Owners of private pools want the floor, walls and waterline cleaned without brushing by hand or running the pool's own filter. Our brand sells through pool dealers and needs a corded pool cleaning robot, made for us under contract. It works alone in chlorinated or salted water and then lies in the sun.

One person lifts it out full of water, then empties and rinses its filter without tools and without turning the machine over. The owner can set it to climb straight or slanting, so that climbs don't repeat one strip. Dealers replace worn brushes with a single screwdriver and never open anything sealed. The cable must not twist up.

The maker is a contract moulder of plastics and rubber with hand assembly. It runs no unscrewing moulds, and its benches don't adjust or measure. Tooling is our money, so the number of moulds counts.

| Target or limit | Value |
|---|---|
| Yearly volume | 30,000 |
| Factory cost | at most €190 |
| Size without cable, handle up | at most 500 × 500 mm, 550 mm high |
| Mass without cable | at most 12.5 kg |
| Lift by the handle, full of water | 200 N |
| Wet debris held | 1 kg |
| Width brushed in one pass | at least 250 mm |
| Travel speed | at least 0.2 m/s |
| Filtered flow | at least 15 m³/h |
| Sealing | IP68, 5 m deep |
| Poolside supply (given) | 29 V DC, 180 W |
| Floating cable (given) | 18 m, 14 mm thick, two 1.5 mm² cores |

---

## What the wall and the lift demand

Three cases size the machine. On a wall, something must press it on while its weight under water pulls it down. At 5 m, 50 kPa bears on every seal. At the pool's edge, 200 N hangs on the handle.

The supply is no obstacle. The cable's 36 m of copper has 0.0175 × 36 / 1.5 = 0.42 Ω and loses 1.7 V at 4 A. I plan on about 115 W at work.

## Main choices

| Question | Chosen | Set aside |
|---|---|---|
| What presses it to a wall | One axial pump, blowing out of the top | A rearward jet: it pushes along the wall, not into it |
| Drive | Two toothed tracks with a motor each | Four driven wheels and a driven brush: five sealed shafts instead of two |
| Filter | Two cartridges, lifted out at the top | A bag underneath: the machine must be turned over |
| Two sides, two ends | Same after a half turn | Mirrored: second moulds for side shells, bottom panels and cartridge floors |
| Pulley bearing | Hollow post on the chassis | The motor's 8 mm shaft: see below |

The cost aim decides the half turn. One mould then makes both pieces of each such pair.

## Pump and grip

The impeller has a pitch of 32 mm and turns at 2,900 rpm. Without slip it would move 0.032 × 48.3 = 1.55 m/s through 38 cm², or 21 m³/h. I expect about 17. That jet pushes with 1000 × 0.00472² / 0.0038 = 5.9 N.

Two foam blocks behind the bulkheads trim the flooded machine to an estimated 3 N. The foam rings on the rollers therefore need a friction coefficient of 0.5 on the wall. This is the tightest figure in the design.

## Tracks, rollers and brush

Each track runs over a pulley, under two guide wheels and round both roller wheels. Pulley and roller wheels have 18 teeth each. The machine rides on 92 mm rings, so 52 rpm gives 0.25 m/s.

Roller fins at nearly the ring's radius only roll; they don't scrub. A central brush therefore takes its drive from one track through a nine-tooth gear, at twice the speed. Its fins reach 32 mm from the axis, so at twice the speed they move like a wheel of 64 mm radius on the rollers' shaft. The rings have 46 mm, and the difference makes the fins slip over the floor at about 0.1 m/s.

Torque on the busier side:

- Grip: at most 9 N × 0.046 m = 0.4 N m, even with a friction coefficient of 1.
- Brush: an estimated 0.5 N m at double speed, so 1.0 N m at the pulley.
- Available: 3 N m rated, which leaves 1.6 N m for seals and track flexing.

Assembly is without adjustment, so the track is moulded about 1% short. With 66 mm² of web and about 50 MPa stiffness, that gives some 35 N. At 3 N m the pulley pulls 3 / 0.031 = 97 N, more than twice the pretension, and the slack run goes loose. An arch in the drive hood stands 1 mm over the lugs, so the 3 mm teeth can't climb out of the pulley.

As an upper bound, the pulley sees 97 + 2 × 35 = 167 N. On the motor's shaft, 59 mm from its face, that makes 196 MPa, reversing every turn in salt water. On the hollow post the lever is 20 mm and the stress 4.3 MPa. In a jam, at the motor's 6 N m peak, the pull is 264 N and the stress 6.8 MPa. A loose stainless pin through the post carries torque only.

## Filters beside a dry box

The motor box stands in the middle under the pump, with a wedge cartridge before and behind it. Four mesh panels give 0.115 m² of open mesh, so water approaches at 0.04 m/s. Suction lifts a rubber flap in each cartridge floor; the flap falls shut when the pump stops and keeps dirt in.

The box holds two gear motors, the pump motor and the control board. Each shaft leaves through two lip seals with grease between them. Standard lips bear 0.5 bar at most, just what 5 m of water gives, and only about 0.2 bar at the pump's 2,900 rpm. These seals and the swivel's are therefore a pressure type with a short, stiff lip. Outside pressure pushes the lid onto its gasket; sixteen screws hold it. The pump's seals sit in an aluminium flange that also leads the motor's heat into the pumped water.

## A handle that steers the climb

The handle swings freely and carries two floats. On a wall they rise, and the machine turns until the handle points upward. Setting the handle 14° to either side should therefore slant the climb. A sprung tooth on each leg's lock keeps the setting.

With all 200 N on one leg, at the outer end of its bearing, the pivot sees 200 × 15.8 / 148 mm³ = 21 MPa. Acetal yields at about 60 MPa, so it carries that even if the sharp step at the neck doubles the stress.

## Materials and processes

| Pieces | Material | Process and what it asks |
|---|---|---|
| Chassis, bottom panels | ABS | Moulded; two slides form the chassis' side posts |
| Cover, side plates, hoods, handle | ASA, for the sun | Moulded with draft |
| Wheels, pulleys, hubs, latches, locks | Acetal, running wet | Moulded; thin rims and ribs |
| Swivel | Acetal | Moulded; threads cut afterwards |
| Tracks | TPU | Moulded as endless loops |
| Brush mats | TPE | Moulded round a mandrel, stretched on |
| Roller and brush tubes | PVC | Sawn, bored, notched |
| Motor box and lid | PBT-GF30 | Moulded; parallel seal bores |
| Cartridge frames and floors | PP | Moulded; snaps |
| Filter panels | PP-GF30 on fabric | Moulded over the cut mesh |
| Gasket, flaps, valves | EPDM | Pressed and cured |
| Pump flange | Aluminium 6061-T6 | Turned, drilled, anodised |

Motors, lip seals, O-rings, plug, slip ring, roller axles and screws are bought.

## Cable

A slip ring in a swivel lets the cable untwist. At the machine a ribbed clamp, screwed to the motor box, takes the pull past the plug. Inside, the leads have loops, so they are plugged in with the box lid still 100 mm away.

## Assembly and service

1. Close the motor box and fit the impeller.
2. Fit trim blocks, bottom panels, motor box, brush and roller lines to the chassis.
3. Add pulleys, guide wheels and cartridges.
4. Pass the cable's plug through the cover, plug it in and clamp the cable, then lower and screw on the cover.
5. Stretch on the tracks; fit hoods and side plates.

To empty a filter, the owner sets the handle to its middle position, folds it aside, opens a lid and lifts the cartridge. To change a roller brush, the dealer removes both side plates, hoods and tracks, then two screws from below: ten screws in all.

## Check against the brief

The model doesn't yet have two changes that this table asks for before release: the driven scrubbing brush at each end and the added grip at the waterline.

| Target | Verdict |
|---|---|
| 30,000 a year | To be tested: one mould running 5,000 h must make a roller mat every 150 s |
| €190 | Not costed; the half-turn layout and track-driven brush serve it. Parts, assembly and moulds must be priced before release: about 50 different pieces are moulded |
| Size | Met within 500 × 500 × 550 mm: 436 long, about 440 wide with the handle slanted, about 470 high |
| 12.5 kg | Met: 11 kg |
| 200 N lift | To be tested: the pivot holds by calculation, the whole cover with its screws needs a pull test |
| 1 kg debris | Met for sand and silt, which weigh over 1 kg a litre wet: each cartridge has about 1.3 litres above its flap, room enough for 0.5 kg. Leaves must pack to 0.5 / 1.3 = 0.38 kg a litre, to be tested; if they don't, the cartridges must grow |
| 250 mm brushed | Met: 276 mm overall, with an 8 mm gap in the middle |
| 0.2 m/s | Met: 0.25 m/s at 52 rpm |
| 15 m³/h | To be tested: about 17 expected with clean mesh |
| IP68, 5 m | To be tested: 5 m of water gives 1000 × 9.81 × 5 = 49 kPa, or 0.5 bar, and the shaft seals are specified for 1 bar at 3,000 rpm. Their tightness at 5 m, running, and their drag need a test: beside the impeller's 0.23 N m at most, the pump motor's 0.25 N m leaves only 0.02 N m for them. If they take more, the pump needs a stronger motor |
| 29 V, 180 W | Met at work, with about 115 W; the controller must hold starting peaks below 6 A, to be tested |
| Given cable | Met at the machine: clamp and strain relief fit 14 mm. The swivel takes only 11 mm tails, which must be spliced on; how the splices seal at 5 m has still to be worked out |
| Wall and waterline | Wall to be tested: needs friction of 0.5. Waterline missed: to bring the central brush there, half the machine must leave the water and gains some 50 N, against a jet of 5.9 N. Before release each end needs a driven brush that scrubs at the surface, and the machine more grip for the weight that leaves the water there; drive, torque, pump power and cost have to be worked out within the 500 mm and the supply's 180 W |
| Slanted climb | To be tested |
| Filter without tools | Met, once the handle is folded |
| Brushes with one screwdriver | To be tested: it undoes every screw, but the tracks come off first and the pressed-in wheels and hubs must then pull out of their tubes by hand. The sealed motor box stays shut |
| No cable twist | To be tested: depends on the swivel seal's drag, which its stiff lip raises |
| Chlorine, salt and sun | To be tested: ASA suits the sun, but the ABS fenders and the acetal latches, locks and swivel need UV-stabilised grades. Chlorine attacks acetal, and salt water pits aluminium beside stainless screws where the anodising is damaged; both need ageing tests and, if they fail, another material |

Two more weak spots remain. The roller fins hang 2 mm above the floor until the wet rings squash, and a track that creeps can't be retensioned, only replaced.

design.py (build123d, millimetres) builds the pieces and their assembly, and ends with product, the parts list, where each made piece names the folder of its shop programs. Its other words: bodies: what moves as one, the first standing still; joins: how the copies of a body hold; joints: a tree, each at 0 in the pose drawn; stops: copies that meet at the end of a range; couples: gears, screws, belts and cables; rolls: how it runs on the floor; springs: their two ends; cables: drawn only; order: each copy with the way it comes from, and how far; show: about six seconds of the product at work; along: threaded on before the wire is fixed; limbs: a latch, tab or flap that bends as part of its piece; yearly: how many are made in a year; spec: the ratings, loads, sizes and flows of such a product; drives: what moves each axis; tools: tool points with their payload. Part 1 of 3:

FILE: design.py
"""X is travel, Y is across, Z is up; the far side is the near side after a half turn about Z."""

import functools
import math

from build123d import *


WALL = 2.5  # usual moulded wall
DRAFT = 0.6  # least draft, degrees
PILOT_L, PILOT_M, PILOT_S = 3.3, 2.8, 2.3  # for thread-forming screws 4.2, 3.5 and 2.9
CLEAR_L, CLEAR_M, CLEAR_S = 4.6, 3.9, 3.2
BITE = 12.5  # length of a pilot that is cored wider behind the thread

# Running gear. "Out" is the distance from the middle plane.
ROLLER_X, ROLLER_Z = 172, 46
PULLEY_Z = 137
GUIDE_X, GUIDE_Z, GUIDE_R = 66, 128, 26
WHEEL_TEETH, GEAR_TEETH = 18, 9
WHEEL_PITCH_R = 31
GEAR_PITCH_R = WHEEL_PITCH_R * GEAR_TEETH / WHEEL_TEETH
BRUSH_Z = ROLLER_Z - WHEEL_PITCH_R + GEAR_PITCH_R - 0.2  # its gear bears on the track
TRACK_IN, TRACK_OUT = 166, 188
TRACK_WEB, TRACK_TOOTH, TRACK_LUG, TRACK_LUGS = 3, 3, 4.5, 45
TRACK_LAND, TRACK_SHORT = 5.5, 1.2  # smooth inner edge for the shoe, and how far the free track falls short at each wheel
FLANGE_R = 33.5
WHEEL_IN, WHEEL_OUT = 165, 190.5
STUB_D = 15  # the side plate's stub axle
AXLE_D, AXLE_L = 8, 50
TUBE_D, TUBE_WALL, TUBE_IN = 44, 4.5, 7
TUBE_SEAT, TUBE_SEAT_L, TUBE_LEAD = 36, 23, 0.5  # bored in each end
KEY_W, KEY_L = 6, 8  # notch in a tube's end
RING_D, RING_BORE, RING_W, RING_OUT = 92, 48, 26, 120
MAT_OUT, MAT_BASE, FIN_R, FINS, FIN_SLIT = 152, 2.1, 44, 16, 12.5
RING_RIB_R = 25.5  # low fins that drive a ring
SUPPORT_W, SUPPORT_SEAT_Z, SUPPORT_SCREWS, SUPPORT_LUG, SUPPORT_HEAD, SUPPORT_TOP = 8, 62, (131, 142), 4, 16, 95
BRUSH_TUBE_D, BRUSH_TUBE_WALL, BRUSH_OUT, BRUSH_FINS, BRUSH_FIN_R = 32, 3.5, 138, 8, 32  # the fins bend 1.7 on the floor
BRUSH_SEAT, BRUSH_SEAT_L, BRUSH_VENT, BRUSH_MAT_IN = 26, 19, 6, 4
BRUSH_JOURNAL, BRUSH_HEX, BRUSH_HUB_OUT = 16, 11, 185.5
BLOCK_D, BLOCK_SCREW, SHOE_L, SHOE_T, SHOE_OUT = 22, (24, 147), 32, 2.8, TRACK_IN + TRACK_LAND - 1.3
PIN_D, PIN_IN, PIN_OUT, PIN_END_D, PIN_GROOVE_D, TANG = 14, 141.5, 200, 12, 9, 5
PIN_JOURNAL_D, PIN_CHAMFER, PIN_GROOVE = PIN_D - 0.2, 0.6, (TRACK_OUT + 0.1, TRACK_OUT + 2.3)
PIN_SLOT_L, PIN_SLOT_W, PIN_SLOT_DEPTH = 11, TANG + 0.4, 11
HOLLOW_POST_D, HOLLOW_POST_BORE, HOLLOW_POST_OUT = 23, 18.2, 180  # carries the drive pulley
BUSH_D, BUSH_FLANGE_IN = 26.6, 161.5
PULLEY_IN = BUSH_FLANGE_IN + 2.2

# Side plate and drive hood; corners are (x, height, radius).
PLATE_BACK, PLATE_EDGE, PLATE_EAR, PLATE_FACE = 193.5, 197, 200, 205
PLATE_RIM = [(206, 22, 26), (206, 73, 28), (36, 103, 26), (34, 172, 33)]
PLATE_FLAT = [(196, 36, 8), (196, 53, 9), (18, 82, 38), (16.5, 149, 16)]
PLATE_EARS = [(81, 80, 0), (81.5, 151.5, 15.5), (22, 120, 0)]
PLATE_SCREW_X, PLATE_SCREW_Z = 131, 52
PLATE_SLOTS, PLATE_SLOT_PITCH, PLATE_SLOT_Z = 4, 71, 26.5
HOOD_R, HOOD_Z, HOOD_SIDE_R, HOOD_FOOT, HOOD_EDGE = 48, 135, 34, 103, 10
HOOD_RIM_OUT, HOOD_STEP, TOE_X, TOE_IN = 169, 1, 112, 164.5
TOE = [(TOE_X - 17, HOOD_FOOT - 2.1, 0), (TOE_X, HOOD_FOOT - 5.1, 0), (TOE_X, HOOD_FOOT - 2.4, 1.5), (TOE_X - 17, HOOD_FOOT + 1.5, 0)]
POST_D, PLATE_RIB_OUT = 12, 191.2
PLATE_SOCKET_D, PLATE_SOCKET_PLAY = 10.8, 0.7  # the sockets for the lower posts are longer than wide, for the mouldings' shrinkage
KEEPER_R, KEEPER_IN, KEEPER_ANGLE = WHEEL_PITCH_R + TRACK_WEB / 2 + TRACK_LUG + 1, 171, 130

# Chassis
SIDE_OUT, SIDE_IN = 157, 153
FLOOR_Z, GUIDE_TOP, CHASSIS_TOP = 17, 120, 228
FENDER_R, FENDER_X, FENDER_LIP_Z, FENDER_BEAD, CHEEK_R = 50, 187, 94.5, 1.2, 34.5
BULKHEAD_X = 151.5
TUNNEL_R, TUNNEL_VENT_D, TUNNEL_VENT_Y = BRUSH_FIN_R + 2, 4, 110
BAY_X = (39.5, 113.5)  # openings under the cartridges
PANEL_SCREWS = [(47, 146), (106, 146)]
PANEL_SEAT_Z = 22
SHELL_SCREW, SHELL_SCREW_OUT = (110, 74), 166.8
TRIM_X, TRIM_Z, TRIM_ARCH_R = (117.8, 147.8), (70, 161), FENDER_R + 4

# Cover: the crown on the middle plane, (x, z), and how it falls away to the sides.
CROWN = [(0, 262), (42, 261), (74, 257), (97, 248), (119, 232), (141, 208), (169, 166), (191, 126), (222, 56)]
CROWN_OUT, CROWN_NARROWS, CROWN_DROPS = 170, 0.08, 10
COVER_OUT, COVER_LEAN, SHOULDER_R = 164, 1.5, 18
NOSE_Z = 128
CHIN = [(128, 62), (145, 96), (161, NOSE_Z)]
BAND_T, BAND_H, BAND_W = 0.7, 6, 11  # raised along the nose and the chin
LID_OUT, LEDGE_OUT, LEDGE_DEPTH, STRIP_X = 144.5, 141.5, 4.4, 44
HINGE_X, HINGE_Z, HINGE_D, HINGE_OUT = 162.5, 138, 10, 135.5
LID_OPEN = 92  # where the lid's nose meets the bulkhead
LIP_Z, LIP_X = 246, 48  # the strip's lip, which the latches catch
STRIP_SCREW, SHELF_Z = (16, 128), 231.5
LATCH_X, LATCH_FLOOR = 78, 248
LATCH_TRAVEL, LATCH_STEM = 6, 14
SPRING_Y, SPRING_Z, SPRING_X, SPRING_L, SPRING_D, SPRING_WIRE = 9.5, 242.3, 62, 18, 5.6, 0.5
SPRING_FREE, SPRING_COILS = 24, 12
DUCT_R, DUCT_FOOT = 37, 220
GRILLE_Z, GRILLE_SCREW_R, GRILLE_SCREW_ANGLE, GRILLE_SPOKES = 257, 46, 65, 12
CABLE_Y, CABLE_D, RELIEF_Z, RELIEF_TOP, RELIEF_HOLE, RELIEF_RIBS = -63, 14, 261.2, 314, 28, 8

# Handle, about its pivot axis (Y); corners are (x, z, radius).
HANDLE_Z, HANDLE_SET, HANDLE_LEAN, HANDLE_FOLD = 214, 14, 12, 97.9
RACE_R = 174  # the side shell's curved race for the pivots
NECK_W, NECK_H, SLIDER_W, TRUNNION_D = 16, 14, 22, 11.5
LOCK_T, LOCK_ARM_Z, LOCK_ARM_W, LOCK_ROOT, LOCK_OPEN = 2.2, -20, 10, -16, 5  # the lock's spring arm, and its lift in degrees
TOOTH_X, TOOTH_W, TOOTH_H, TOOTH_L = 11, 5, 6, 1.8
LEG_IN, LEG_SEAM, LEG_FOOT_OUT, LEG_OUT, LEG_W, LEG_FOOT = 180, 196, 201, 208, 30, -18
LEG_STEP = (63, 76)
TRUNNION_END, LOCK_OUT = LEG_SEAM - 2, LEG_IN - 0.3
BAR_Z, BAR_H, BAR_BEND, POD_IN = 163, 34, 20, 70
TROUGH = [(9, 165, 8), (76, 228, 19), (57, 247.5, 8)]
TROUGH_MOUTH, TROUGH_RIM = 51, 7
POD_NOTCH = [(32, 214, 18), (54, 239, 0), (54, 262, 0)]
CORNER_SCREW_Z = 161
FLOAT_BOTTOM, FLOAT_LIP, FLOAT_TOP = 183, 242, [(25, 247.5, 6), (19, 251.5, 3), (13, 244.5, 8)]
FLOAT_TRAVEL, FLOAT_PLAY, FLOAT_KEEL = 20, 0.7, 203  # inside the trough it is cut back to the lift that a wall allows

# Filter cartridges
FILTER_X, FILTER_OUT, FILTER_FOOT, FILTER_TOP = 82, 135, 42.5, 206
FILTER_TOP_W, FILTER_SLOPE, FRAME_WALL = 34, 4.8, 1.9
PANEL_SEAT_T, PANEL_T, PANEL_OUT, PANEL_RIM, PANEL_RIB, MESH_T = 3.5, 2.9, 131, 10, 5, 0.5
TONGUE_T, TONGUE_W, UPSTAND_T, UPSTAND_H = 1.8, 3.5, 1.8, 4.5
TAB_L, SIDE_TABS, FOOT_TABS = 16, (64, 106, 148, 190), (-80, 0, 80)
TRAY_Z, TRAY_W, TRAY_H, TRAY_FIN, CARTRIDGE_LIFT = 40, 66, 14, 14, 240
INTAKE_Y, INTAKE_L, INTAKE_W, THROAT_Z = 58, 126, 20, 62
FLAP_PEGS, FLAP_PEG_X = (-45, 0, 45), -17.5
CLIP_Y, CLIP_L, CLIP_LEG = 88, 22, 7
CATCH_Z, CATCH_OUT = 78, 2.3
VALVE_X, VALVE_Y, VALVE_D = 76.5, -80, 64

# Motor unit
BOX_Z, BOX_TOP, BOX_DECK, BOX_WALL = 84, 197, 169, 3.5
BOX_X, BOX_Y, BOX_DECK_Y = 31.5, 120, (-84, 36)
BOX_FLANGE = (47, 134.5, 12)
BOX_FLANGE_T, BOX_LID_T = 4.5, 4.5
BOX_MOUNT = (26, 141.5)
BOX_SCREW_X, BOX_SCREW_Y, BOX_SCREW_ROWS, BOX_SCREW_END_X = 42, 130, (-115, -69, -23, 23, 69, 115), 20
GASKET_AT, GASKET_W, GASKET_H, GROOVE_W, GROOVE_DEPTH = 3.5, 2.6, 2.8, 4, 2.2
MOTOR_FACE, MOTOR_L, MOTOR_FLANGE, MOTOR_SCREWS, MOTOR_SHAFT_L = 118, 80, 56, 44, 34
PUMP_D, PUMP_L, PUMP_SCREWS, PUMP_SHAFT_L, PUMP_FLAT_L = 56, 84, 32, 38, 13
MOTOR_PILOT_D, MOTOR_SEAT, WASHER_SEAT = 16, 5, 4.4
PILOT_BORE = MOTOR_PILOT_D + 0.1
SHAFT_D, SHAFT_FLAT, SEAL_D, SEAL_W, GREASE_GAP = 8, 7, 22, 7, 2
HEX_FLATS, HEX_T, HEX_SPIGOT_D, HEX_NOSE_D, HEX_LEAD, MOTOR_CLEAR = 60, 4.5, 34, 30, 0.5, 4.5  # the pump flange
HEX_RING_D, HEX_RING_T, HEX_GROOVE_W, HEX_GROOVE_DEPTH = 52, 2, 2.7, 1.5
IMPELLER_R, IMPELLER_PITCH, BLADES, BLADE_ANGLE, BLADE_T = 35.5, 32, 3, 96, 1.5  # at 2900 rpm it takes 0.23 N m at most
BLADE_ROOT_R, BLADE_ROOT_T, BLADE_TAPER_R = 6, 3, 22  # a blade thickens toward the hub
BOARD_W, BOARD_L, BOARD_T, BOARD_Z, BOARD_HOLES = 54, 160, 1.6, 91, (44, 120)
SACHET_Y = 98
SUPPLY_PLUG, PUMP_PLUG, MOTOR_PLUG_Y, PLUG_H = (17, -33), (17, 33), 72, 9  # sockets on the board
SOCKET_THREAD, PLUG_L = 20, 27
CLAMP_Z, CLAMP_H, CLAMP_BITE = 232, 14, 0.8
CLAMP_SCREW_X, CLAMP_SCREW_Z, CLAMP_SEAT, CLAMP_EAR, CLAMP_EAR_T = 13.5, 9, 6.5, (24, 6), 4

# Cable swivel, along its own Z
SWIVEL_D, SWIVEL_L, SWIVEL_STEM_D, SWIVEL_STEM_L, TAIL_D = 35, 118, 22, 28, 11
CAP_L = 9
CAP_RING_T, CAP_GROOVE_DEPTH, CAP_GROOVE_W, CAP_RUN_OUT = 1.5, 1.15, 2.2, 4.2  # the body's O-ring groove, and its plain bore before the thread
GROMMET_R, GROMMET_L, FERRULE_L = 7.5, 9, 5
STEM_D, JOURNAL_L, SLEEVE_Z, RING_JOURNAL_D, SLIP_RING_Z = 12, 6, 76, 14, 46
CAP_THREAD, RING_THREAD, NUT_THREAD = (30, 1.5, 2.5, 10), (10, 1, 71.7, 80.4), (18, 1, 135, 139.5)  # diameter, pitch, from, to
# The swivel's threads are cut on the mouldings instead of formed by unscrewing cores
STEM_FOOT_D, STEM_SHOULDER, STEM_TOP, GLAND_DEPTH = 8.8, 82, 141, 8.5
SWIVEL_AT, SWIVEL_RISE = (365, -120, 461), 9

SIDE = Plane.XZ  # x along, y up, z out of the near side
HALF_TURN = Rot(0, 0, 180)


# ---------------------------------------------------------------- features


def slope(angle):
    return math.tan(math.radians(angle))


def polar(r, angle, about=(0, 0)):
    return (about[0] + r * math.cos(math.radians(angle)), about[1] + r * math.sin(math.radians(angle)))


def both_sides(half):
    """The corners of a right half, bottom to top, with their mirror images: an anticlockwise outline."""
    return [*half, *[(-c[0], *c[1:]) for c in reversed(half) if c[0]]]


def rect(x0, x1, y0, y1, r=0):
    return [(x0, y0, r), (x1, y0, r), (x1, y1, r), (x0, y1, r)]


def centred(w, h, r=0, at=(0, 0)):
    return rect(at[0] - w / 2, at[0] + w / 2, at[1] - h / 2, at[1] + h / 2, r)


def hexagon(flats):
    return [polar(flats / math.sqrt(3), 60 * k) for k in range(6)]


def four(x, y):
    return [(x, y), (-x, y), (-x, -y), (x, -y)]


def corners_of(corners):
    """Each corner's point and radius, and the directions of the sides before and after it."""
    points = [Vector(c[0], c[1]) for c in corners]
    for k, c in enumerate(corners):
        yield points[k], c[2] if len(c) > 2 else 0, (points[k] - points[k - 1]).normalized(), (points[(k + 1) % len(points)] - points[k]).normalized()


def inset(corners, by):
    """An anticlockwise outline moved inward, its radii following."""
    moved = []
    for point, r, before, after in corners_of(corners):
        point += Vector(-before.Y - after.Y, before.X + after.X) * (by / (1 + before.dot(after)))
        moved.append((point.X, point.Y, r and max(r - math.copysign(1, before.cross(after).Z) * by, 0.3)))
    return moved


def outline(corners):
    """A face from corners (x, y) or (x, y, radius)."""
    ends = []
    for point, r, before, after in corners_of(corners):
        half = math.acos(max(-1, min(1, before.dot(after)))) / 2
        crest = point + (after - before).normalized() * (r / math.cos(half) - r) if r else None
        ends.append((point - before * (r * math.tan(half)), crest, point + after * (r * math.tan(half))))
    edges = []
    for (start, crest, end), following in zip(ends, ends[1:] + ends[:1]):
        if crest is not None:
            edges.append(Edge.make_three_point_arc(start, crest, end))
        edges.append(Edge.make_line(end, following[0]))
    return Face(Wire(edges))


def blend(levels, plane=Plane.XY, mode=Mode.ADD):
    """A ruled loft through (corners, height) levels."""
    add(Solid.make_loft([(plane.offset(z) * outline(corners)).outer_wire() for corners, z in levels], ruled=True), mode=mode)


def pad(corners, z0, z1, draft=DRAFT, plane=Plane.XY, mode=Mode.ADD):
    """An outline at z0, extruded to z1 and narrowing by the draft."""
    if draft:
        blend([(corners, z0), (inset(corners, abs(z1 - z0) * slope(draft)), z1)], plane, mode)
    else:
        extrude(plane.offset(z0) * outline(corners), amount=z1 - z0, dir=plane.z_dir, mode=mode)


def pocket(corners, z0, z1, draft=DRAFT, plane=Plane.XY):
    pad(corners, z0, z1, draft, plane, Mode.SUBTRACT)


def turned(profile, places=((0, 0),), plane=Plane.XY, mode=Mode.ADD):
    """A profile of (r, z) corners, revolved at each place."""
    solid = Solid.revolve(Plane.XZ * outline(profile), 360, Axis.Z)
    add([plane * solid.moved(Pos(*place)) for place in places], mode=mode)


def boss(places, d, z0, z1, draft=DRAFT, plane=Plane.XY, mode=Mode.ADD, lead=0):
    """Round bosses of diameter d at z0, narrowing to z1, where lead is a chamfer."""
    r, back = d / 2 - abs(z1 - z0) * slope(draft), math.copysign(lead, z1 - z0)
    turned([(0, z0), (d / 2, z0), *([(r, z1 - back), (r - lead, z1)] if lead else [(r, z1)]), (0, z1)], places, plane, mode)


def hole(places, d, z0, z1, draft=0, plane=Plane.XY, lead=0):
    """Holes of diameter d at their mouth z0, narrowing to z1, with a lead-in."""
    r, way = d / 2 - abs(z1 - z0) * slope(draft), math.copysign(lead, z1 - z0)
    turned([(0, z0), *([(d / 2 + lead, z0), (d / 2, z0 + way)] if lead else [(d / 2, z0)]), (r, z1), (0, z1)], places, plane, Mode.SUBTRACT)


def oblong(places, d, longer, z0, z1, draft=0):
    """Holes of width d at their mouth z0, so much longer along x, narrowing to z1."""
    with BuildSketch(Plane.XY.offset(z0)) as mouths:
        with Locations(*places):
            SlotOverall(d + longer, d)
    extrude(mouths.sketch, amount=z1 - z0, taper=draft, mode=Mode.SUBTRACT)


def pilot(places, d, z0, z1, plane=Plane.XY):
    """Cored holes for thread-forming screws: drafted, with a lead-in, and of size d where the thread bites."""
    hole(places, d + 0.15, z0, z1, DRAFT, plane, 0.3)


def spun(corners, angle):
    return [(*polar(math.hypot(c[0], c[1]), angle + math.degrees(math.atan2(c[1], c[0]))), *c[2:]) for c in corners]


def ribs(count, r0, r1, t, z0, z1, draft=DRAFT, start=0, mode=Mode.ADD):
    """A ring of radial ribs, t thick at z0."""
    with BuildPart() as rib:
        pad(rect(r0, r1, -t / 2, t / 2), z0, z1, draft)
    add([rib.part.rotate(Axis.Z, start + 360 * k / count) for k in range(count)], mode=mode)


CENTRE = [(0, 0)]
ALONG = Plane.YZ  # y across, z up, extruded along x


# ---------------------------------------------------------------- cover


def cover_side(z):
    """How far out the cover's side stands at height z."""
    return COVER_OUT - (z - CHIN[1][1]) * slope(COVER_LEAN)


def seam(z):
    """How far out the lids and the strip reach at height z."""
    return LID_OUT - (z - NOSE_Z) * slope(DRAFT)


@functools.cache
def skin(depth=0.0, side_depth=None):
    """The domed body that shells, lids and strip are cut from, or the body that lies so deep inside it."""
    side_depth = depth if side_depth is None else side_depth
    foot, sections = CROWN[-1][1], []
    for y in (-CROWN_OUT, 0, CROWN_OUT):
        fall = abs(y) / CROWN_OUT
        half = [(x * (1 - CROWN_NARROWS * fall), z - CROWN_DROPS * fall * max(z - NOSE_Z, 0) / (CROWN[0][1] - NOSE_Z)) for x, z in CROWN]
        points = [Vector(x, y, z) for x, z in [(-x, z) for x, z in half[:0:-1]] + half]
        steps = [0.0]
        for a, b in zip(CROWN[:0:-1] + CROWN, (CROWN[:0:-1] + CROWN)[1:]):
            steps.append(steps[-1] + math.dist(a, b))
        curve = Edge.make_spline(points, parameters=steps)
        ways = [curve.tangent_at(p) for p in points]
        points = [p + Vector(w.Z, 0, -w.X) * depth for p, w in zip(points, ways)]
        sections.append(Wire([Edge.make_spline(points, parameters=steps), Edge.make_line(points[-1], points[0])]))
    with BuildPart() as body:
        add(Solid.make_loft(sections))
        pad(both_sides([(cover_side(z) - side_depth, z) for z in (foot + 2, 280)]), -250, 250, 0, ALONG, Mode.INTERSECT)
        fillet([e for e in body.edges() if e.bounding_box().size.Z > 100], SHOULDER_R - depth)
    return body.part


def hood_outline(grow=0.0, foot=HOOD_FOOT):
    """Three arches, over the pulley and the two guide wheels."""
    side_z = GUIDE_Z - 1
    with BuildSketch() as arches:
        with Locations((0, HOOD_Z)):
            Circle(HOOD_R + grow)
        with Locations((-GUIDE_X, side_z), (GUIDE_X, side_z)):
            Circle(HOOD_SIDE_R + grow)
        add(outline(rect(-GUIDE_X - HOOD_SIDE_R - grow, GUIDE_X + HOOD_SIDE_R + grow, 40, side_z)))
        add(outline(rect(-120, 120, 0, foot)), mode=Mode.SUBTRACT)
    return arches.sketch.face()


def race(depth, mode=Mode.ADD):
    """The swelling in a side shell along which the handle's pivot slides"""
    profile = [(140, 120), (RACE_R - depth, 120), (RACE_R - depth, 236 - depth / 2, 8 - depth), (152, 246 - depth), (140, 246 - depth)]
    add(Solid.revolve(Plane.XZ * outline(profile), 52, Axis.Z).rotate(Axis.Z, -116), mode=mode)


def under_chin():
    return both_sides([(260, 0), (260, NOSE_Z), *CHIN[::-1]])


@functools.cache
def lid_rebate():
    """The room that lids and strip take along a side shell's edge; they lie on the ledge that is left."""
    with BuildPart() as ledge:
        extrude(section(skin(WALL + 0.3), SIDE.offset(LID_OUT + 0.45), mode=Mode.PRIVATE), amount=10, both=True)
        for x0, x1 in ((-250, -140), (140, 250)):  # the lids' noses swing inward here
            pocket(rect(x0, x1, 0, HINGE_Z + 16), 0, 200, 0, SIDE)
    with BuildPart() as rebate:
        pad(both_sides([(seam(z) + 0.45, z) for z in (NOSE_Z - 10, 280)]), -250, 250, 0, ALONG)
        add(ledge.part, mode=Mode.SUBTRACT)
    return rebate.part


@functools.cache
def side_shell_room():
    with BuildPart() as room:
        add(skin(LEDGE_DEPTH, WALL))
        race(WALL)
    return room.part


@functools.cache
def lock_windows():
    """One for the lock's tooth at each of the handle's three settings; they widen inward"""
    with BuildPart() as window:
        blend([(centred(TOOTH_W + 0.4 + 2 * deep * slope(15), TOOTH_H + 0.6 + deep / 10, 0, (TOOTH_X, HANDLE_Z + LOCK_ARM_Z)), RACE_R - 0.35 - deep) for deep in (-0.6, 4)], SIDE)
    return [window.part.rotate(Axis.Z, k * HANDLE_SET) for k in (-1, 0, 1)]


def make_side_shell():
    """Shoulder and side wall of the cover."""
    hinges = [(-HINGE_X, HINGE_Z), (HINGE_X, HINGE_Z)]
    screws = [(-SHELL_SCREW[0], SHELL_SCREW[1]), SHELL_SCREW]
    with BuildPart() as within:
        add(skin(1.2))
        race(1.2)
    with BuildPart() as fittings:  # a shelf that shuts the gap over the chassis and carries the strip, and the hinge pins
        tip = STRIP_SCREW[1] - 7
        blend([(rect(-130, 130, SHELF_Z - 2.8 - more, SHELF_Z + more), out) for more, out in ((0.42, RACE_R), (0, STRIP_SCREW[1] + 7), (0, tip))], SIDE)
        pad(both_sides([(135, -180), (135, -147), (25, -147), (24, -tip)]), SHELF_Z - 5, SHELF_Z + 5, 0, mode=Mode.INTERSECT)
        boss(hinges, HINGE_D + 0.6, COVER_OUT, HINGE_OUT, plane=SIDE, lead=0.6)
        add(within.part, mode=Mode.INTERSECT)
    with BuildPart() as band:
        add(skin(-BAND_T))
        (x0, z0), (x1, z1), (x2, z2) = CHIN
        pad([(x0 - BAND_W, z0), (260, z0), (260, z2 + BAND_H), (x2 - BAND_W + BAND_H / 2, z2 + BAND_H), (x1 - BAND_W, z1)], LEDGE_OUT, 200, DRAFT, SIDE, Mode.INTERSECT)
    with BuildPart() as shell:
        add(skin())
        add([band.part, band.part.mirror(Plane.YZ)])
        pad(rect(-250, 250, 0, 280), LEDGE_OUT, 200, 0, SIDE, Mode.INTERSECT)
        race(0)
        pad(rect(-250, 250, 0, 280), LEDGE_OUT, 200, 0, SIDE, Mode.INTERSECT)
        add(side_shell_room(), mode=Mode.SUBTRACT)
        add(lid_rebate(), mode=Mode.SUBTRACT)
        pocket(under_chin(), LEDGE_OUT - 1, 200, -DRAFT, SIDE)
        extrude(SIDE.offset(150) * hood_outline(0.5, 50), amount=40, dir=SIDE.z_dir, mode=Mode.SUBTRACT)
        add(fittings.part)
        hole(hinges, 5.6, HINGE_OUT, HINGE_OUT + 19, DRAFT, SIDE)
        boss(screws, 10.6, COVER_OUT - 1, SHELL_SCREW_OUT, 5, SIDE)
        add(lock_windows(), mode=Mode.SUBTRACT)
        # the slot ends where the lock's tongues stand at either diagonal setting
        end = spun([(SLIDER_W / 2, -150), (SLIDER_W / 2, -190)], HANDLE_SET)
        pocket(both_sides(end[::-1]), HANDLE_Z - NECK_H / 2 - 0.25, HANDLE_Z + NECK_H / 2 + 0.25, 0)
        hole(screws, CLEAR_L, 170, 155, plane=SIDE)
        hole([(x, -STRIP_SCREW[1]) for x in (-STRIP_SCREW[0], STRIP_SCREW[0])], CLEAR_M, SHELF_Z - 5, SHELF_Z + 1)
    return shell.part


GRILLE_SCREWS = [polar(GRILLE_SCREW_R, GRILLE_SCREW_ANGLE + turn) for turn in (0, 180)]


def make_centre_strip():
    with BuildPart() as below:  # flanges, duct and bosses
        for way in (1, -1):
            blend([(rect(*sorted((way * (STRIP_X - t), way * 50)), -half, half), z) for t, half, z in ((2, 130, LIP_Z), (2.4, 130.4, 265))])
        pad(centred(2 * STRIP_X + 0.4, 300), LIP_Z, 270, mode=Mode.INTERSECT)
        for way in (1, -1):
            pad(rect(*sorted((way * (STRIP_X - 1), way * LIP_X)), -129, 129), LIP_Z, LIP_Z + WALL, 2)
        boss(CENTRE, 2 * DUCT_R + 5.6, 265, DUCT_FOOT)
        boss(four(*STRIP_SCREW), 7.6, 265, SHELF_Z)
        for angle in (GRILLE_SCREW_ANGLE, GRILLE_SCREW_ANGLE + 180):
            pad(spun([(DUCT_R, -7.5), (GRILLE_SCREW_R + 7.5, -7.5, 7.4), (GRILLE_SCREW_R + 7.5, 7.5, 7.4), (DUCT_R, 7.5)], angle), 265, GRILLE_Z - 2)
        boss(GRILLE_SCREWS, 7.4, GRILLE_Z, GRILLE_Z - 12)
        add(skin(1.2), mode=Mode.INTERSECT)
    with BuildPart() as strip:
        add(skin())
        pad(centred(2 * STRIP_X + 0.4, 2 * seam(LIP_Z)), LIP_Z, 270, mode=Mode.INTERSECT)
        add(skin(WALL), mode=Mode.SUBTRACT)
        add(below.part)
        turned([(0, RELIEF_Z - 3.2), (18, RELIEF_Z - 3.2), (18.2, RELIEF_Z - 2), (17.6, RELIEF_Z), (0, RELIEF_Z)], [(0, CABLE_Y)])
        pocket(centred(36, 36, 17.9, (0, CABLE_Y)), RELIEF_Z, 270, -5)
        hole([(0, CABLE_Y)], RELIEF_HOLE, 270, 250)
        turned([(0, DUCT_FOOT - 1), (DUCT_R + 1.2, DUCT_FOOT - 1), (DUCT_R - 0.3, DUCT_FOOT + 4), (DUCT_R + 0.2, 265), (0, 265)], mode=Mode.SUBTRACT)
        for angle in (GRILLE_SCREW_ANGLE, GRILLE_SCREW_ANGLE + 180):  # seats of the grille's ears
            pocket(spun([(30, -5.3), (GRILLE_SCREW_R + 5.3, -5.3, 5.2), (GRILLE_SCREW_R + 5.3, 5.3, 5.2), (30, 5.3)], angle), GRILLE_Z, 265, -1)
        pilot(GRILLE_SCREWS, PILOT_M, GRILLE_Z, GRILLE_Z - 13)
        pilot(four(*STRIP_SCREW), PILOT_M, SHELF_Z, SHELF_Z + 20)
    return strip.part


def make_outlet_grille():
    """Twelve spokes and three rings over the impeller"""
    with BuildPart() as grille:
        for r in (DUCT_R - 1.3, 25, 13.5):
            turned([(r - 0.8, -4), (r + 0.8, -4), (r + 1.1, 0), (r + 0.8, 4), (r - 0.8, 4), (r - 1.1, 0)])
        for z in (-4, 4):
            ribs(GRILLE_SPOKES, 2, DUCT_R - 1.3, 2, 0, z, 3, GRILLE_SCREW_ANGLE)
            boss(CENTRE, 8, 0, z, 3)
        hole(CENTRE, 4, -4, 2)
        for angle in (GRILLE_SCREW_ANGLE, GRILLE_SCREW_ANGLE + 180):
            pad(spun([(DUCT_R - 2, -5), (GRILLE_SCREW_R + 5, -5, 4.9), (GRILLE_SCREW_R + 5, 5, 4.9), (DUCT_R - 2, 5)], angle), 0, 2, 1)
        hole(GRILLE_SCREWS, CLEAR_M, 3, -1)
    return grille.part


def make_filter_lid():
    """It hinges at its nose and latches under the strip's lip."""
    under = LATCH_FLOOR - WALL
    with BuildPart() as ear:
        pad(rect(HINGE_X - 11, 200, HINGE_OUT + 0.6, LEDGE_OUT - 0.3), 185, HINGE_Z - 8.5)
        pad([(HINGE_X - 8.5, HINGE_Z - 8.5, 7.5), (200, HINGE_Z - 8.5), (200, 185), (HINGE_X - 9.5, 185)], -150, 0, 0, SIDE, Mode.INTERSECT)
    with BuildPart() as below:  # front rib, latch floor, hinge ears, and two posts that keep the cartridge on its throat
        posts = [(FILTER_X, -50), (FILTER_X, 50)]
        boss(posts, 12.4, 265, FILTER_TOP + 0.8)
        hole(posts, 8, FILTER_TOP + 0.8, 265, DRAFT)
        pad(rect(STRIP_X + 0.7, STRIP_X + 3, -128, 128), 265, LIP_Z + WALL)
        pad(rect(LIP_X + 0.4, LATCH_X + 24, -15.4, 15.4, 5), 265, under, 1)
        pad(rect(STRIP_X + 2, LIP_X + 6, -15.2, 15.2), 265, LIP_Z + WALL, 1)
        add([ear.part, ear.part.mirror(Plane.XZ)])
        add(skin(1.2), mode=Mode.INTERSECT)
    with BuildPart() as band:
        add(skin(-BAND_T))
        pad(rect(HINGE_X, 250, -180, 180), NOSE_Z - 1, NOSE_Z + BAND_H, 0, mode=Mode.INTERSECT)
    with BuildPart() as lid:
        add([skin(), band.part])
        pad(both_sides([(seam(z), z) for z in (NOSE_Z, 270)]), STRIP_X + 0.5, 250, 0, ALONG, Mode.INTERSECT)
        add(skin(WALL), mode=Mode.SUBTRACT)
        add(below.part)
        pad(rect(SPRING_X + SPRING_L, SPRING_X + SPRING_L + 2, SPRING_Y - 2.7, SPRING_Y + 2.7), under, SPRING_Z - 2.6)  # the spring's seat
        # the button's recess runs on toward the strip as a well for a fingertip
        blend([(rect(LIP_X + x, LATCH_X + 30 + more, -12.6 - more, 12.6 + more, 3), z) for x, more, z in ((4, 0, LATCH_FLOOR), (-0.2, 0.1, LATCH_FLOOR + 5), (-0.6, 0.3, 265))], mode=Mode.SUBTRACT)
        pocket(rect(LATCH_X - LATCH_STEM / 2, LATCH_X + LATCH_STEM / 2 + LATCH_TRAVEL, -3.7, 3.7), under - 1, LATCH_FLOOR + 1, 0)
        hole([(HINGE_X, HINGE_Z)], HINGE_D + 0.5, -150, 150, plane=SIDE)
    return lid.part


def make_latch_button():
    with BuildPart() as button:
        blend([(centred(18, 24, 3), 0.1), (centred(17.4, 23.4, 2.7), 9), (centred(15, 21, 1.5), 10.5)])
        pocket(centred(14, 20, 1.2), 0.1, 8.3, 1)
        pad(centred(LATCH_STEM + 0.2, 7.2), 8.5, -WALL - 0.2)  # the stem runs in the lid's slot
        for x in (-4.2, 4.2):
            pocket(centred(2.6, 4, 0.6, (x, 0)), -WALL - 0.2, 8.3, 1)
        pilot(CENTRE, PILOT_S, -WALL - 0.2, 8)
    return button.part


def make_latch_bolt():
    """Slides under the lid, which guides it up to the catch; its 55 degree ramp rides over the strip's lip"""
    tip, seat, axis = STRIP_X + 0.8 - LATCH_X, SPRING_X - LATCH_X, SPRING_Z - (LATCH_FLOOR - WALL - 0.2)
    with BuildPart() as bolt:
        pad([(tip, 0), (tip, -0.6), (tip + 2.3, -3.9), (seat - 4, -3.9), (seat, -WALL), (8, -WALL), (8, 0)], -14.5, 14.5, 0, SIDE)
        pad(rect(seat - 2, 8, SPRING_Y - 5, SPRING_Y + 5), -1, axis - 4.8, 1)
        pocket(rect(seat, 6, SPRING_Y - 3.1, SPRING_Y + 3.1), 1, axis - SPRING_D / 2 - 0.1)
        hole(CENTRE, CLEAR_S, 1, -5)
    return bolt.part


def make_latch_spring():
    with BuildPart() as spring:
        boss(CENTRE, SPRING_D, 0, SPRING_L, 0)
        hole(CENTRE, SPRING_D - 2 * SPRING_WIRE, 0, SPRING_L)
    return spring.part


def make_strain_relief():
    high = RELIEF_TOP - RELIEF_Z
    pitch = (high - 7) / RELIEF_RIBS
    profile = [(CABLE_D / 2 + 0.4, -8), (RELIEF_HOLE / 2 - 1, -8), (RELIEF_HOLE / 2 + 1.6, -4), (RELIEF_HOLE / 2 + 1.6, -3.2), (RELIEF_HOLE / 2, -3.2), (RELIEF_HOLE / 2, 0), (17, 0), (16.5, 4, 1.5)]
    for k in range(RELIEF_RIBS):
        z, r = 7 + k * pitch, 13.4 - 0.25 * k
        profile += [(r - 1.8, z - 1 if k == 0 else z), (r - 1.8, z + 1.6), (r, z + 2, 0.8), (r, z + pitch - 0.3, 0.8)]
    with BuildPart() as relief:
        turned([*profile, (CABLE_D / 2, high)])
    return relief.part


# ---------------------------------------------------------------- handle

BAR = both_sides([(0, 0), (LEG_W / 2, 0.5, 6), (LEG_W / 2, BAR_H - 0.5, 8), (0, BAR_H)])  # section of grip and legs, crowned for draft
LEG_END = [(-LEG_W / 2, LEG_FOOT, 14.9), (LEG_W / 2, LEG_FOOT, 14.9)]
ENDS = (SIDE, Plane(origin=(0, 0, 0), x_dir=(-1, 0, 0), z_dir=(0, 1, 0)))  # toward the near and the far end


@functools.cache
def handle_room():
    """All that is hollow in the near half of the handle: trough, grip and leg."""
    trough, bar = both_sides(TROUGH), [(x, z + BAR_Z, *r) for x, z, *r in BAR]
    with BuildPart() as bend:
        y0, y1 = -LEG_IN - 3, BAR_BEND + 3 - LEG_IN
        pad([(y0 - 1, BAR_Z - BAR_BEND - 3), (y0, BAR_Z - BAR_BEND - 3), (y0, BAR_Z + 3.2, BAR_BEND + 3), (y1, BAR_Z + 3.2), (y1, BAR_Z + 10), (y0 - 1, BAR_Z + 10)], -11, 11, 0, ALONG)
        pad(rect(-10.5, 10.5, 100, 200), LEG_IN + 5, LEG_IN - 30, 1, SIDE, Mode.INTERSECT)
    with BuildPart() as room:
        blend([(inset(trough, 7), POD_IN + 2.5), (inset(trough, 3.8), POD_IN + 6.5), (inset(trough, 2.5), LEG_SEAM + 1)], SIDE)
        blend([(inset(bar, 2.2 + (LEG_SEAM - out) * slope(DRAFT)), out) for out in (1.5, 100, 140, 172, LEG_SEAM + 1)], SIDE)
        blend([(rect(1.2 - TROUGH_MOUTH, TROUGH_MOUTH - 1.2, 234, 262), POD_IN + 4), (rect(-TROUGH_MOUTH - 0.1, TROUGH_MOUTH + 0.1, 232, 262), LEG_SEAM + 1)], SIDE)
        blend([(inset(both_sides(POD_NOTCH), 4.7), POD_IN - 4), (inset(both_sides(POD_NOTCH), 4.3), POD_IN + 5)], SIDE)
        leg = [*LEG_END, (LEG_W / 2, BAR_Z + 12), (-LEG_W / 2, BAR_Z + 12)]
        blend([(inset(leg, 4.6), LEG_IN + 3), (inset(leg, 2.8), LEG_IN + 5.5), (inset(leg, 2.5), LEG_SEAM + 1)], SIDE)
        add(bend.part)
        # pivot sleeve and the corner screw's boss stand in the hollow
        boss(CENTRE, 19, LEG_IN, LEG_SEAM, plane=SIDE, mode=Mode.SUBTRACT)
        boss([(0, CORNER_SCREW_Z)], 8.6, LEG_IN - 15, LEG_SEAM, plane=SIDE, mode=Mode.SUBTRACT)
        boss(CENTRE, TRUNNION_D + 0.7, LEG_SEAM, LEG_IN - 1, plane=SIDE)
        boss(CENTRE, 14.5, LEG_SEAM + 1, LEG_SEAM - 4.6, 0.6, SIDE)
        boss([(0, CORNER_SCREW_Z)], PILOT_L + 0.2, LEG_SEAM + 1, LEG_SEAM - 21.5, plane=SIDE)
    return room.part


def make_handle():
    """Grip, two legs and a trough for each float, in one moulding that is open at both ends."""
    trough = both_sides(TROUGH)
    with BuildPart() as pod:
        blend([(inset(trough, 6), POD_IN - 2), (inset(trough, 1.4), POD_IN + 1), (trough, POD_IN + 5), (trough, LEG_SEAM)], SIDE)
        pocket([(-90, -POD_IN), (0, 1.2 - POD_IN), (90, -POD_IN), (90, 0), (-90, 0)], 150, 270, 0)
    with BuildPart() as handle:
        with BuildLine(ALONG) as path:
            FilletPolyline((-LEG_IN, LEG_FOOT - 2), (-LEG_IN, BAR_Z), (LEG_IN, BAR_Z), (LEG_IN, LEG_FOOT - 2), radius=BAR_BEND)
        sweep(Plane((0, LEG_IN, LEG_FOOT - 2)) * outline(BAR), path=path.wire())
        pad([(x * 1.07, z, r) for x, z, r in LEG_END] + [(16.05, 260), (-16.05, 260)], -LEG_SEAM, LEG_SEAM, 0, SIDE, Mode.INTERSECT)
        add([pod.part, pod.part.rotate(Axis.Z, 180)])
        add([handle_room(), handle_room().rotate(Axis.Z, 180)], mode=Mode.SUBTRACT)
    return handle.part


def float_outline(depth, bottom=FLOAT_BOTTOM):
    """The float's section, so deep inside the trough's outline."""
    (x0, z0, _), (x1, z1, r), _ = inset(both_sides(TROUGH), depth)[:3]
    foot = (x0 + (x1 - x0) * (bottom - z0) / (z1 - z0), bottom, 16)
    lip = (x1 - (FLOAT_LIP - z1) * 0.96, FLOAT_LIP, 7)
    return both_sides([foot, (x1, z1, r), lip, *FLOAT_TOP])


def make_leg_cover():
    rise = (TROUGH[1][1] - TROUGH[0][1]) / (TROUGH[1][0] - TROUGH[0][0])
    fork = both_sides([LEG_END[1], (LEG_W / 2, TROUGH[0][1] + (LEG_W / 2 - TROUGH[0][0]) * rise, 8), *TROUGH[1:]])
    window, mouth = float_outline(TROUGH_RIM), rect(-TROUGH_MOUTH, TROUGH_MOUTH, 234, 262)
    low, high = LEG_STEP

    def step(down):
        return [(-LEG_FOOT_OUT + down, -30), (-LEG_FOOT_OUT + down, low + down / 3, 6), (-LEG_OUT - 1 + down, high + 2 + down / 3), (-220, high + 2), (-220, -30)]

    with BuildPart() as room:
        pad(inset(fork, 2.2), LEG_SEAM - 1, LEG_OUT - WALL, 1, SIDE)
        pocket(step(WALL), -20, 20, 0, ALONG)
        pocket(inset(window, -2.2), LEG_SEAM - 2, LEG_OUT, -1, SIDE)
        pocket(inset(mouth, -2.2), LEG_SEAM - 2, LEG_OUT, -1, SIDE)
    with BuildPart() as cover:
        blend([(fork, LEG_SEAM), (inset(fork, 0.2), LEG_OUT - 1.6), (inset(fork, 0.7), LEG_OUT - 0.5), (inset(fork, 1.8), LEG_OUT)], SIDE)
        pocket(step(0), -20, 20, 0, ALONG)
        add(room.part, mode=Mode.SUBTRACT)
        pocket(window, LEG_SEAM - 1, LEG_OUT + 1, -1, SIDE)
        pocket(mouth, LEG_SEAM - 1, LEG_OUT + 1, -1, SIDE)
        boss(CENTRE, 14.2, LEG_FOOT_OUT - 1, LEG_SEAM - 4.2, plane=SIDE, lead=0.4)  # wells of the two screws
        boss([(0, CORNER_SCREW_Z)], 13.4, LEG_OUT - 1, LEG_SEAM, plane=SIDE)
        hole(CENTRE, 10, LEG_FOOT_OUT + 1, LEG_SEAM - 2, 1, SIDE)
        hole(CENTRE, 7.2, LEG_SEAM, LEG_SEAM - 5, plane=SIDE)
        hole([(0, CORNER_SCREW_Z)], 9.4, LEG_OUT + 1, LEG_SEAM + WALL, 1, SIDE)
        hole([(0, CORNER_SCREW_Z)], CLEAR_L, LEG_OUT, LEG_SEAM - 1, plane=SIDE)
    return cover.part


def make_float():
    """Slides in the trough between its end wall and the leg cover; moulded in closed-cell foam, which deep water doesn't crush."""
    body, end = float_outline(WALL + FLOAT_PLAY, FLOAT_KEEL), inset(float_outline(TROUGH_RIM), 0.4)
    inner = POD_IN + WALL + FLOAT_TRAVEL
    taper = (LEG_SEAM - inner) * slope(DRAFT)
    with BuildPart() as hull:
        blend([(inset(body, taper + 3.4), inner), (inset(body, taper), inner + 4), (body, LEG_SEAM)], SIDE)
        blend([(end, LEG_SEAM), (inset(end, 0.12), LEG_OUT - 2), (inset(end, 1.4), LEG_OUT)], SIDE)
        ribs_across = 2 * (outline(body).bounding_box().max.X + FLOAT_PLAY + 0.6)  # two ribs press 0.6 into the trough and keep the setting
        blend([(centred(ribs_across - less, high, 0.8, (0, TROUGH[1][1])), out) for less, high, out in ((2 * taper + 3.4, 2.4, inner + 5), (2 * taper - 0.2, 3, inner + 10), (0, 5, LEG_SEAM))], SIDE)
    return hull.part


def curved_plate(r0, r1, w, h):
    """A piece of a ring about the robot's upright axis, on the near side."""
    with BuildPart() as plate:
        turned([(r0, -h), (r1, -h), (r1, h), (r0, h)])
        pad(centred(w, h, 5), 150, 190, 0, SIDE, Mode.INTERSECT)
    return plate.part


def make_handle_pivot():
    """Flange behind the side shell, neck in its slot, trunnion in the leg"""
    with BuildPart() as pivot:
        add(curved_plate(RACE_R - WALL - 2.8, RACE_R - WALL - 0.2, 40, 26))
        pad(centred(NECK_W, NECK_H, 1), RACE_R - WALL - 2, RACE_R + 1.6, 0, SIDE)
        boss(CENTRE, TRUNNION_D + 0.2, RACE_R, LEG_SEAM - 4.4, plane=SIDE, lead=0.5)
        boss(CENTRE, 6.8, LEG_SEAM - 5, TRUNNION_END, 0, SIDE)
        pocket(centred(NECK_W - 5, NECK_H - 5, 1), 165, RACE_R - 1, 1, SIDE)
        hole(CENTRE, 5.6, RACE_R - 1, TRUNNION_END - BITE, 1, SIDE)
        pilot(CENTRE, PILOT_L, TRUNNION_END, TRUNNION_END - BITE - 0.6, SIDE)
    return pivot.part


def make_handle_lock():
    """Keyed on the pivot's neck, with two tongues in the shell's slot. The tooth of its spring arm stands in a window of the race, until a finger lifts the arm's end with 4 N"""
    face, low, high = RACE_R + LOCK_T, LOCK_ARM_Z - LOCK_ARM_W / 2, LOCK_ARM_Z + LOCK_ARM_W / 2
    with BuildPart() as arm:
        turned([(RACE_R, low), (face, low), (face, 0), (RACE_R, 0)])
        pad([(-20, low, 2), (16, low), (16, high), (LOCK_ROOT, high, 0.9), (LOCK_ROOT, high + 6), (-20, high + 6)], 150, 190, 0, SIDE, Mode.INTERSECT)
        pad([(15, 0.65 - RACE_R), (15, 0.65 - face), (24, -LOCK_OUT), (25, LOCK_T - LOCK_OUT)], low, high, 0)  # the finger tab
    with BuildPart() as lock:
        pad(centred(40, 26, 5), RACE_R - 1.3, face, 1, SIDE)
        pad(centred(NECK_W + 5.4, NECK_H + 5.4, 3), RACE_R + 2, LOCK_OUT, 1, SIDE)
        hole(CENTRE, 2 * RACE_R, -20, 20)
        add(arm.part)
        pad(centred(TOOTH_W, TOOTH_H, 0.5, (TOOTH_X, LOCK_ARM_Z)), RACE_R, RACE_R - 0.35 - TOOTH_L, 1, SIDE)
        pad(centred(SLIDER_W, NECK_H, 1), RACE_R + 1, RACE_R - WALL + 0.1, 0, SIDE)
        pocket(centred(NECK_W + 0.3, NECK_H + 0.3), 170, RACE_R + 2.1, 0, SIDE)
        hole(CENTRE, TRUNNION_D + 0.6, RACE_R, LEG_IN, plane=SIDE)
    return lock.part


# ---------------------------------------------------------------- side drive (x along, y up, z out)

GUIDES = [(-GUIDE_X, GUIDE_Z), (GUIDE_X, GUIDE_Z)]
PLATE_SCREWS = [(-PLATE_SCREW_X, PLATE_SCREW_Z), (PLATE_SCREW_X, PLATE_SCREW_Z)]
ROLLERS = [(-ROLLER_X, ROLLER_Z), (ROLLER_X, ROLLER_Z)]
PULLEY = [(0, PULLEY_Z)]

def make_side_plate():
    rim, flat, ears = both_sides(PLATE_RIM), both_sides(PLATE_FLAT), both_sides(PLATE_EARS)
    with BuildPart() as plate:
        blend([(inset(rim, -0.1), PLATE_BACK), (rim, PLATE_EDGE), (flat, PLATE_FACE)])
        blend([(ears, PLATE_BACK), (inset(ears, 0.1), PLATE_EAR - 1.2), (inset(ears, 1.4), PLATE_EAR)])
        blend([(inset(rim, WALL - 0.1), PLATE_BACK - 1), (inset(rim, WALL), PLATE_EDGE - 1.8), (inset(flat, 0.6), PLATE_FACE - WALL)], mode=Mode.SUBTRACT)
        pocket(inset(ears, WALL), PLATE_BACK - 1, PLATE_EAR - WALL, 1)
        inside = PLATE_FACE - WALL + 0.5
        boss(ROLLERS, STUB_D + 4, inside, WHEEL_OUT + 0.4)  # stub axles, and a socket that keeps the drive pin in
        boss(ROLLERS, STUB_D + 0.1, WHEEL_OUT + 1, WHEEL_IN + 5, lead=0.8)
        boss(PULLEY, PIN_END_D + 6.2, inside, PLATE_BACK - 2)
        hole(PULLEY, PIN_END_D + 1.4, PLATE_BACK - 2, PIN_OUT + 0.4, DRAFT, lead=0.6)
        for z in (ROLLER_Z - 7.5, ROLLER_Z + 7.5):  # two ribs tie the stubs to the sockets for the lower posts
            pad(rect(-ROLLER_X, ROLLER_X, z - 1, z + 1), inside, PLATE_RIB_OUT)
        boss(PLATE_SCREWS, 15.4, inside, PLATE_RIB_OUT)
        oblong(PLATE_SCREWS, PLATE_SOCKET_D, PLATE_SOCKET_PLAY, PLATE_RIB_OUT, PLATE_EDGE, DRAFT)
        oblong(PLATE_SCREWS, PLATE_SOCKET_D + 1, PLATE_SOCKET_PLAY, PLATE_RIB_OUT, PLATE_RIB_OUT + 1, 45)
        hole(ROLLERS, STUB_D - 4, WHEEL_IN + 5, inside - 0.5, DRAFT)
        boss(GUIDES, 14.4, PLATE_EAR - 2, PLATE_BACK)
        hole(PLATE_SCREWS, 10, PLATE_FACE + 1, PLATE_EDGE + WALL, 1)
        hole(GUIDES, 10, PLATE_EAR + 1, PLATE_BACK + 2, 1)
        oblong(PLATE_SCREWS, CLEAR_L, PLATE_SOCKET_PLAY, PLATE_BACK - 1, PLATE_FACE)
        hole(GUIDES, CLEAR_L, PLATE_FACE, PLATE_BACK - 1)
        with BuildSketch(Plane.XY.offset(PLATE_FACE)):
            with Locations((0, PLATE_SLOT_Z)), GridLocations(PLATE_SLOT_PITCH, 0, PLATE_SLOTS, 1):
                SlotOverall(10, 2.2)
        extrude(amount=-14, mode=Mode.SUBTRACT)
    return plate.part


def hood_body(depth, foot):
    """Three rounded arches that step out to a rim at the cover, or what lies so deep inside them."""
    crown, rim = ([Plane.XY.offset(z) * hood_outline(grow - depth, foot) for z, grow in levels] for levels in (
        ((SIDE_OUT - depth, -HOOD_STEP), (PLATE_BACK - depth, -0.4 - HOOD_STEP)), ((SIDE_OUT - depth, 0), (HOOD_RIM_OUT - depth, -0.15))))
    with BuildPart() as body:
        loft(crown, ruled=True)
        top = body.faces().sort_by(Axis.Z)[-1].edges()
        fillet([e for e in top if e.center().Y > foot + 1], HOOD_EDGE - depth)
        loft(rim, ruled=True)
        pocket(rect(-120, 120, 0, foot), PLATE_BACK + 1, SIDE_OUT - 5, -DRAFT)
    return body.part


def make_drive_hood():
    """Covers the track's loop; the side plate's upper screws clamp it on the posts."""
    with BuildPart() as hood:
        add(hood_body(0, HOOD_FOOT))
        add(hood_body(WALL, HOOD_FOOT - 5), mode=Mode.SUBTRACT)
        for way in (1, -1):  # a toe over the track at either foot, and an apron down to the side plate
            apron = [(way * x, z) for x, z in ((GUIDE_X, 86), (TOE_X - 0.4, 86), (TOE_X - 0.4, HOOD_FOOT - 4), (TOE_X - 17, HOOD_FOOT), (TOE_X - 24, HOOD_FOOT + 1), (GUIDE_X, HOOD_FOOT + 1))]
            blend([([(way * (x - lean), z - lean, r) for x, z, r in TOE][::way], out) for out, lean in ((TOE_IN, 0), (PLATE_BACK, 0.35))])
            pad(apron[::way], PLATE_BACK - WALL, PLATE_BACK, 0)
        with BuildPart() as keeper:  # an arch 1 over the lugs: the track's 3 mm teeth can't lift out of the pulley
            turned([(KEEPER_R, PLATE_BACK - 2), (KEEPER_R + 0.25, KEEPER_IN + 1), (KEEPER_R + 0.9, KEEPER_IN), (KEEPER_R + 1.7, KEEPER_IN), (KEEPER_R + 2, PLATE_BACK - 2)], PULLEY)
            pad([PULLEY[0], *[polar(120, 90 + way * KEEPER_ANGLE / 2, PULLEY[0]) for way in (-1, 1)]], PLATE_BACK, KEEPER_IN - 1, mode=Mode.INTERSECT)
            add(hood_body(1.2, HOOD_FOOT), mode=Mode.INTERSECT)
        add(keeper.part)
        hole(PULLEY, 26, PLATE_BACK, PLATE_BACK - 5)
        hole(GUIDES, CLEAR_L, PLATE_BACK, PLATE_BACK - 5)
    return hood.part


def track_path(grow=0.0):
    """The free track's pitch line, anticlockwise from the middle of its lower run, or a line so far outside it."""
    round_guide = -(GUIDE_R + TRACK_LUG + TRACK_WEB / 2)
    bends = ((ROLLERS[1], WHEEL_PITCH_R, 180), (GUIDES[1], round_guide, 35), (PULLEY[0], WHEEL_PITCH_R, 270), (GUIDES[0], round_guide, 145), (ROLLERS[0], WHEEL_PITCH_R, 0))
    wheels = [(Vector(*polar(TRACK_SHORT, pull, centre)), r + grow) for centre, r, pull in bends]
    start, half = Vector(0, ROLLER_Z - WHEEL_PITCH_R - grow), Vector(ROLLER_X - TRACK_SHORT, 0)
    runs = [(start, start + half)]
    for (a, ra), (b, rb) in zip(wheels, wheels[1:]):
        out = (b - a).normalized().rotate(Axis.Z, -math.degrees(math.acos((ra - rb) / (b - a).length)))
        runs.append((a + out * ra, b + out * rb))
    runs.append((start - half, start))
    edges = []
    for (a, b), following in zip(runs, runs[1:] + [None]):
        edges.append(Edge.make_line(a, b))
        if following:
            edges.append(Edge.make_tangent_arc(b, b - a, following[0]))
    return edges


@functools.cache
def track_teeth():
    """Where each inner tooth stands, and which way the track runs there; a lug backs every second one."""
    edges, teeth = track_path(), []
    pitch = sum(e.length for e in edges) / (2 * TRACK_LUGS)
    for k in range(2 * TRACK_LUGS):
        along = (k + 0.5) * pitch
        for edge in edges:
            if along <= edge.length:
                way = edge.tangent_at(along / edge.length)
                teeth.append((edge.position_at(along / edge.length), math.degrees(math.atan2(way.Y, way.X))))
                break
            along -= edge.length
    return teeth


def groove_angle(centre, toward):
    """The angle at which a wheel takes the track's tooth that lies nearest to that direction."""
    point = min((p for p, _ in track_teeth()), key=lambda p: (p - Vector(*polar(WHEEL_PITCH_R, toward, centre))).length)
    return math.degrees(math.atan2(point.Y - centre[1], point.X - centre[0]))


def make_track():
    """Polyurethane, 95 Shore A, 1.1% shorter than its way round the wheels, which tensions it to 35 N; moulded in its running shape instead of round"""
    web = TRACK_WEB / 2
    tooth = outline(both_sides([(2.5, 0), (2.5, web), (1.4, web + TRACK_TOOTH, 0.6)]))
    lug = outline(both_sides([(3.2, -web - TRACK_LUG, 0.6), (3.9, -web), (3.9, 0)]))
    places = [Location(p, angle) for p, angle in track_teeth()]
    with BuildPart() as track:
        with BuildSketch(Plane.XY.offset(TRACK_IN)):
            add(Face(Wire(track_path(web)), [Wire(track_path(-web))]))
            add([place * tooth for place in places])
        extrude(amount=TRACK_OUT - TRACK_IN)
        with BuildSketch(Plane.XY.offset(TRACK_IN + TRACK_LAND)):
            add([place * lug for place in places[::2]])
        extrude(amount=TRACK_OUT - TRACK_IN - TRACK_LAND)
    return track.part


def toothed(teeth, pitch_r):
    """The outline of a wheel for the track, with a groove on +x."""
    tip, root = pitch_r - TRACK_WEB / 2, pitch_r - TRACK_WEB / 2 - TRACK_TOOTH - 0.3
    mouth, floor = math.degrees(math.asin(3.1 / tip)), math.degrees(math.asin(1.8 / root))
    return [polar(r, 360 * k / teeth + a) for k in range(teeth) for r, a in ((tip, -mouth), (root, -floor), (root, floor), (tip, mouth))]


RIM_R = WHEEL_PITCH_R - TRACK_WEB / 2 - TRACK_TOOTH - 2.6  # inside the toothed rim


def spigot(bore, z0, z1):
    """A hollow spigot with eight straight ribs, 0.09 tight in the tube's bored seat, and two keys for its notches"""
    way = math.copysign(1, z1 - z0)
    turned([(bore / 2 - 3.1, z0), (bore / 2 - 0.6, z0), (bore / 2 - 0.85, z1), (bore / 2 - 2.85, z1)])
    with BuildPart() as rib:
        blend([([(bore / 2 - 1.4, -half), (bore / 2 + crest, -flat), (bore / 2 + crest, flat), (bore / 2 - 1.4, half)], z)
               for crest, flat, half, z in ((0.045, 0.32, 1.5, z0), (0.045, 0.05, 1.23, z1 - 3 * way), (-0.9, 0.05, 0.46, z1 - way))])
    add([rib.part.rotate(Axis.Z, 22.5 + 45 * k) for k in range(8)])
    ribs(2, bore / 2 - 1.4, bore / 2 + 1.8, KEY_W - 0.3, z0, z0 + way * (KEY_L - 0.5))


def make_roller_wheel():
    with BuildPart() as wheel:
        pad(toothed(WHEEL_TEETH, WHEEL_PITCH_R), WHEEL_OUT - 2, WHEEL_IN)
        boss(CENTRE, 2 * FLANGE_R, WHEEL_OUT - 2, WHEEL_OUT)
        hole(CENTRE, 2 * RIM_R, WHEEL_OUT, WHEEL_IN + WALL, DRAFT)
        boss(CENTRE, STUB_D + 5.8, WHEEL_IN + 1, WHEEL_OUT)
        ribs(6, STUB_D / 2 + 1, RIM_R + 0.6, 2, WHEEL_IN + 1, WHEEL_OUT - 3)
        hole(CENTRE, STUB_D + 0.5, WHEEL_OUT, WHEEL_IN, DRAFT, lead=0.6)
        spigot(TUBE_SEAT, WHEEL_IN, WHEEL_IN - TUBE_SEAT_L + 1)
        hole([polar(12.7, 30 + 60 * k) for k in range(6)], 4.2, WHEEL_IN + WALL, WHEEL_IN)  # the tube floods and drains here
    return wheel.part


def make_roller_flange():
    """Lies on the tube between wheel and mat, and keeps the track off the brush."""
    with BuildPart() as flange:
        bore = TUBE_D / 2 + 0.2
        turned([(bore + 0.6, WHEEL_IN), (bore, WHEEL_IN - 0.6), (bore, WHEEL_IN - 3), (bore + 0.2, MAT_OUT + 0.2), (bore + 2.4, MAT_OUT + 0.2), (bore + 2.7, WHEEL_IN - 2), (FLANGE_R - 0.03, WHEEL_IN - 2), (FLANGE_R, WHEEL_IN)])
    return flange.part


def make_roller_end():
    """Inner end of a half roller, running on the axle, which its blind bore keeps in; four holes flood and vent the tube"""
    face = SUPPORT_W / 2 + 0.7
    with BuildPart() as end:
        boss(CENTRE, RING_BORE + 4, TUBE_IN, face)
        spigot(TUBE_SEAT, TUBE_IN, TUBE_IN + TUBE_SEAT_L - 1)
        boss(CENTRE, AXLE_D + 5.4, TUBE_IN, AXLE_L / 2 + 3.5)
        ribs(4, AXLE_D / 2 + 1, TUBE_SEAT / 2 - 1.5, 1.8, TUBE_IN, TUBE_IN + 14)
        hole([polar(10.8, 45 + 90 * k) for k in range(4)], 7.5, face, TUBE_IN)
        hole(CENTRE, AXLE_D + 0.7, face, AXLE_L / 2 + 1, DRAFT, lead=0.6)
    return end.part


def notched_tube(d, wall, seat, seat_l, z0, z1):
    """Each end is bored to size for a spigot and notched for its keys"""
    with BuildPart() as tube:
        with BuildSketch(Plane.XY.offset(z0)):
            Circle(d / 2)
            Circle(d / 2 - wall, mode=Mode.SUBTRACT)
        extrude(amount=z1 - z0)
        for end, way in ((z0, 1), (z1, -1)):
            hole(CENTRE, seat, end, end + way * seat_l, lead=TUBE_LEAD)
            pocket(centred(d + 2, KEY_W), end, end + way * KEY_L, 0)
    return tube.part


def make_roller_tube():
    return notched_tube(TUBE_D, TUBE_WALL, TUBE_SEAT, TUBE_SEAT_L, TUBE_IN, WHEEL_IN)
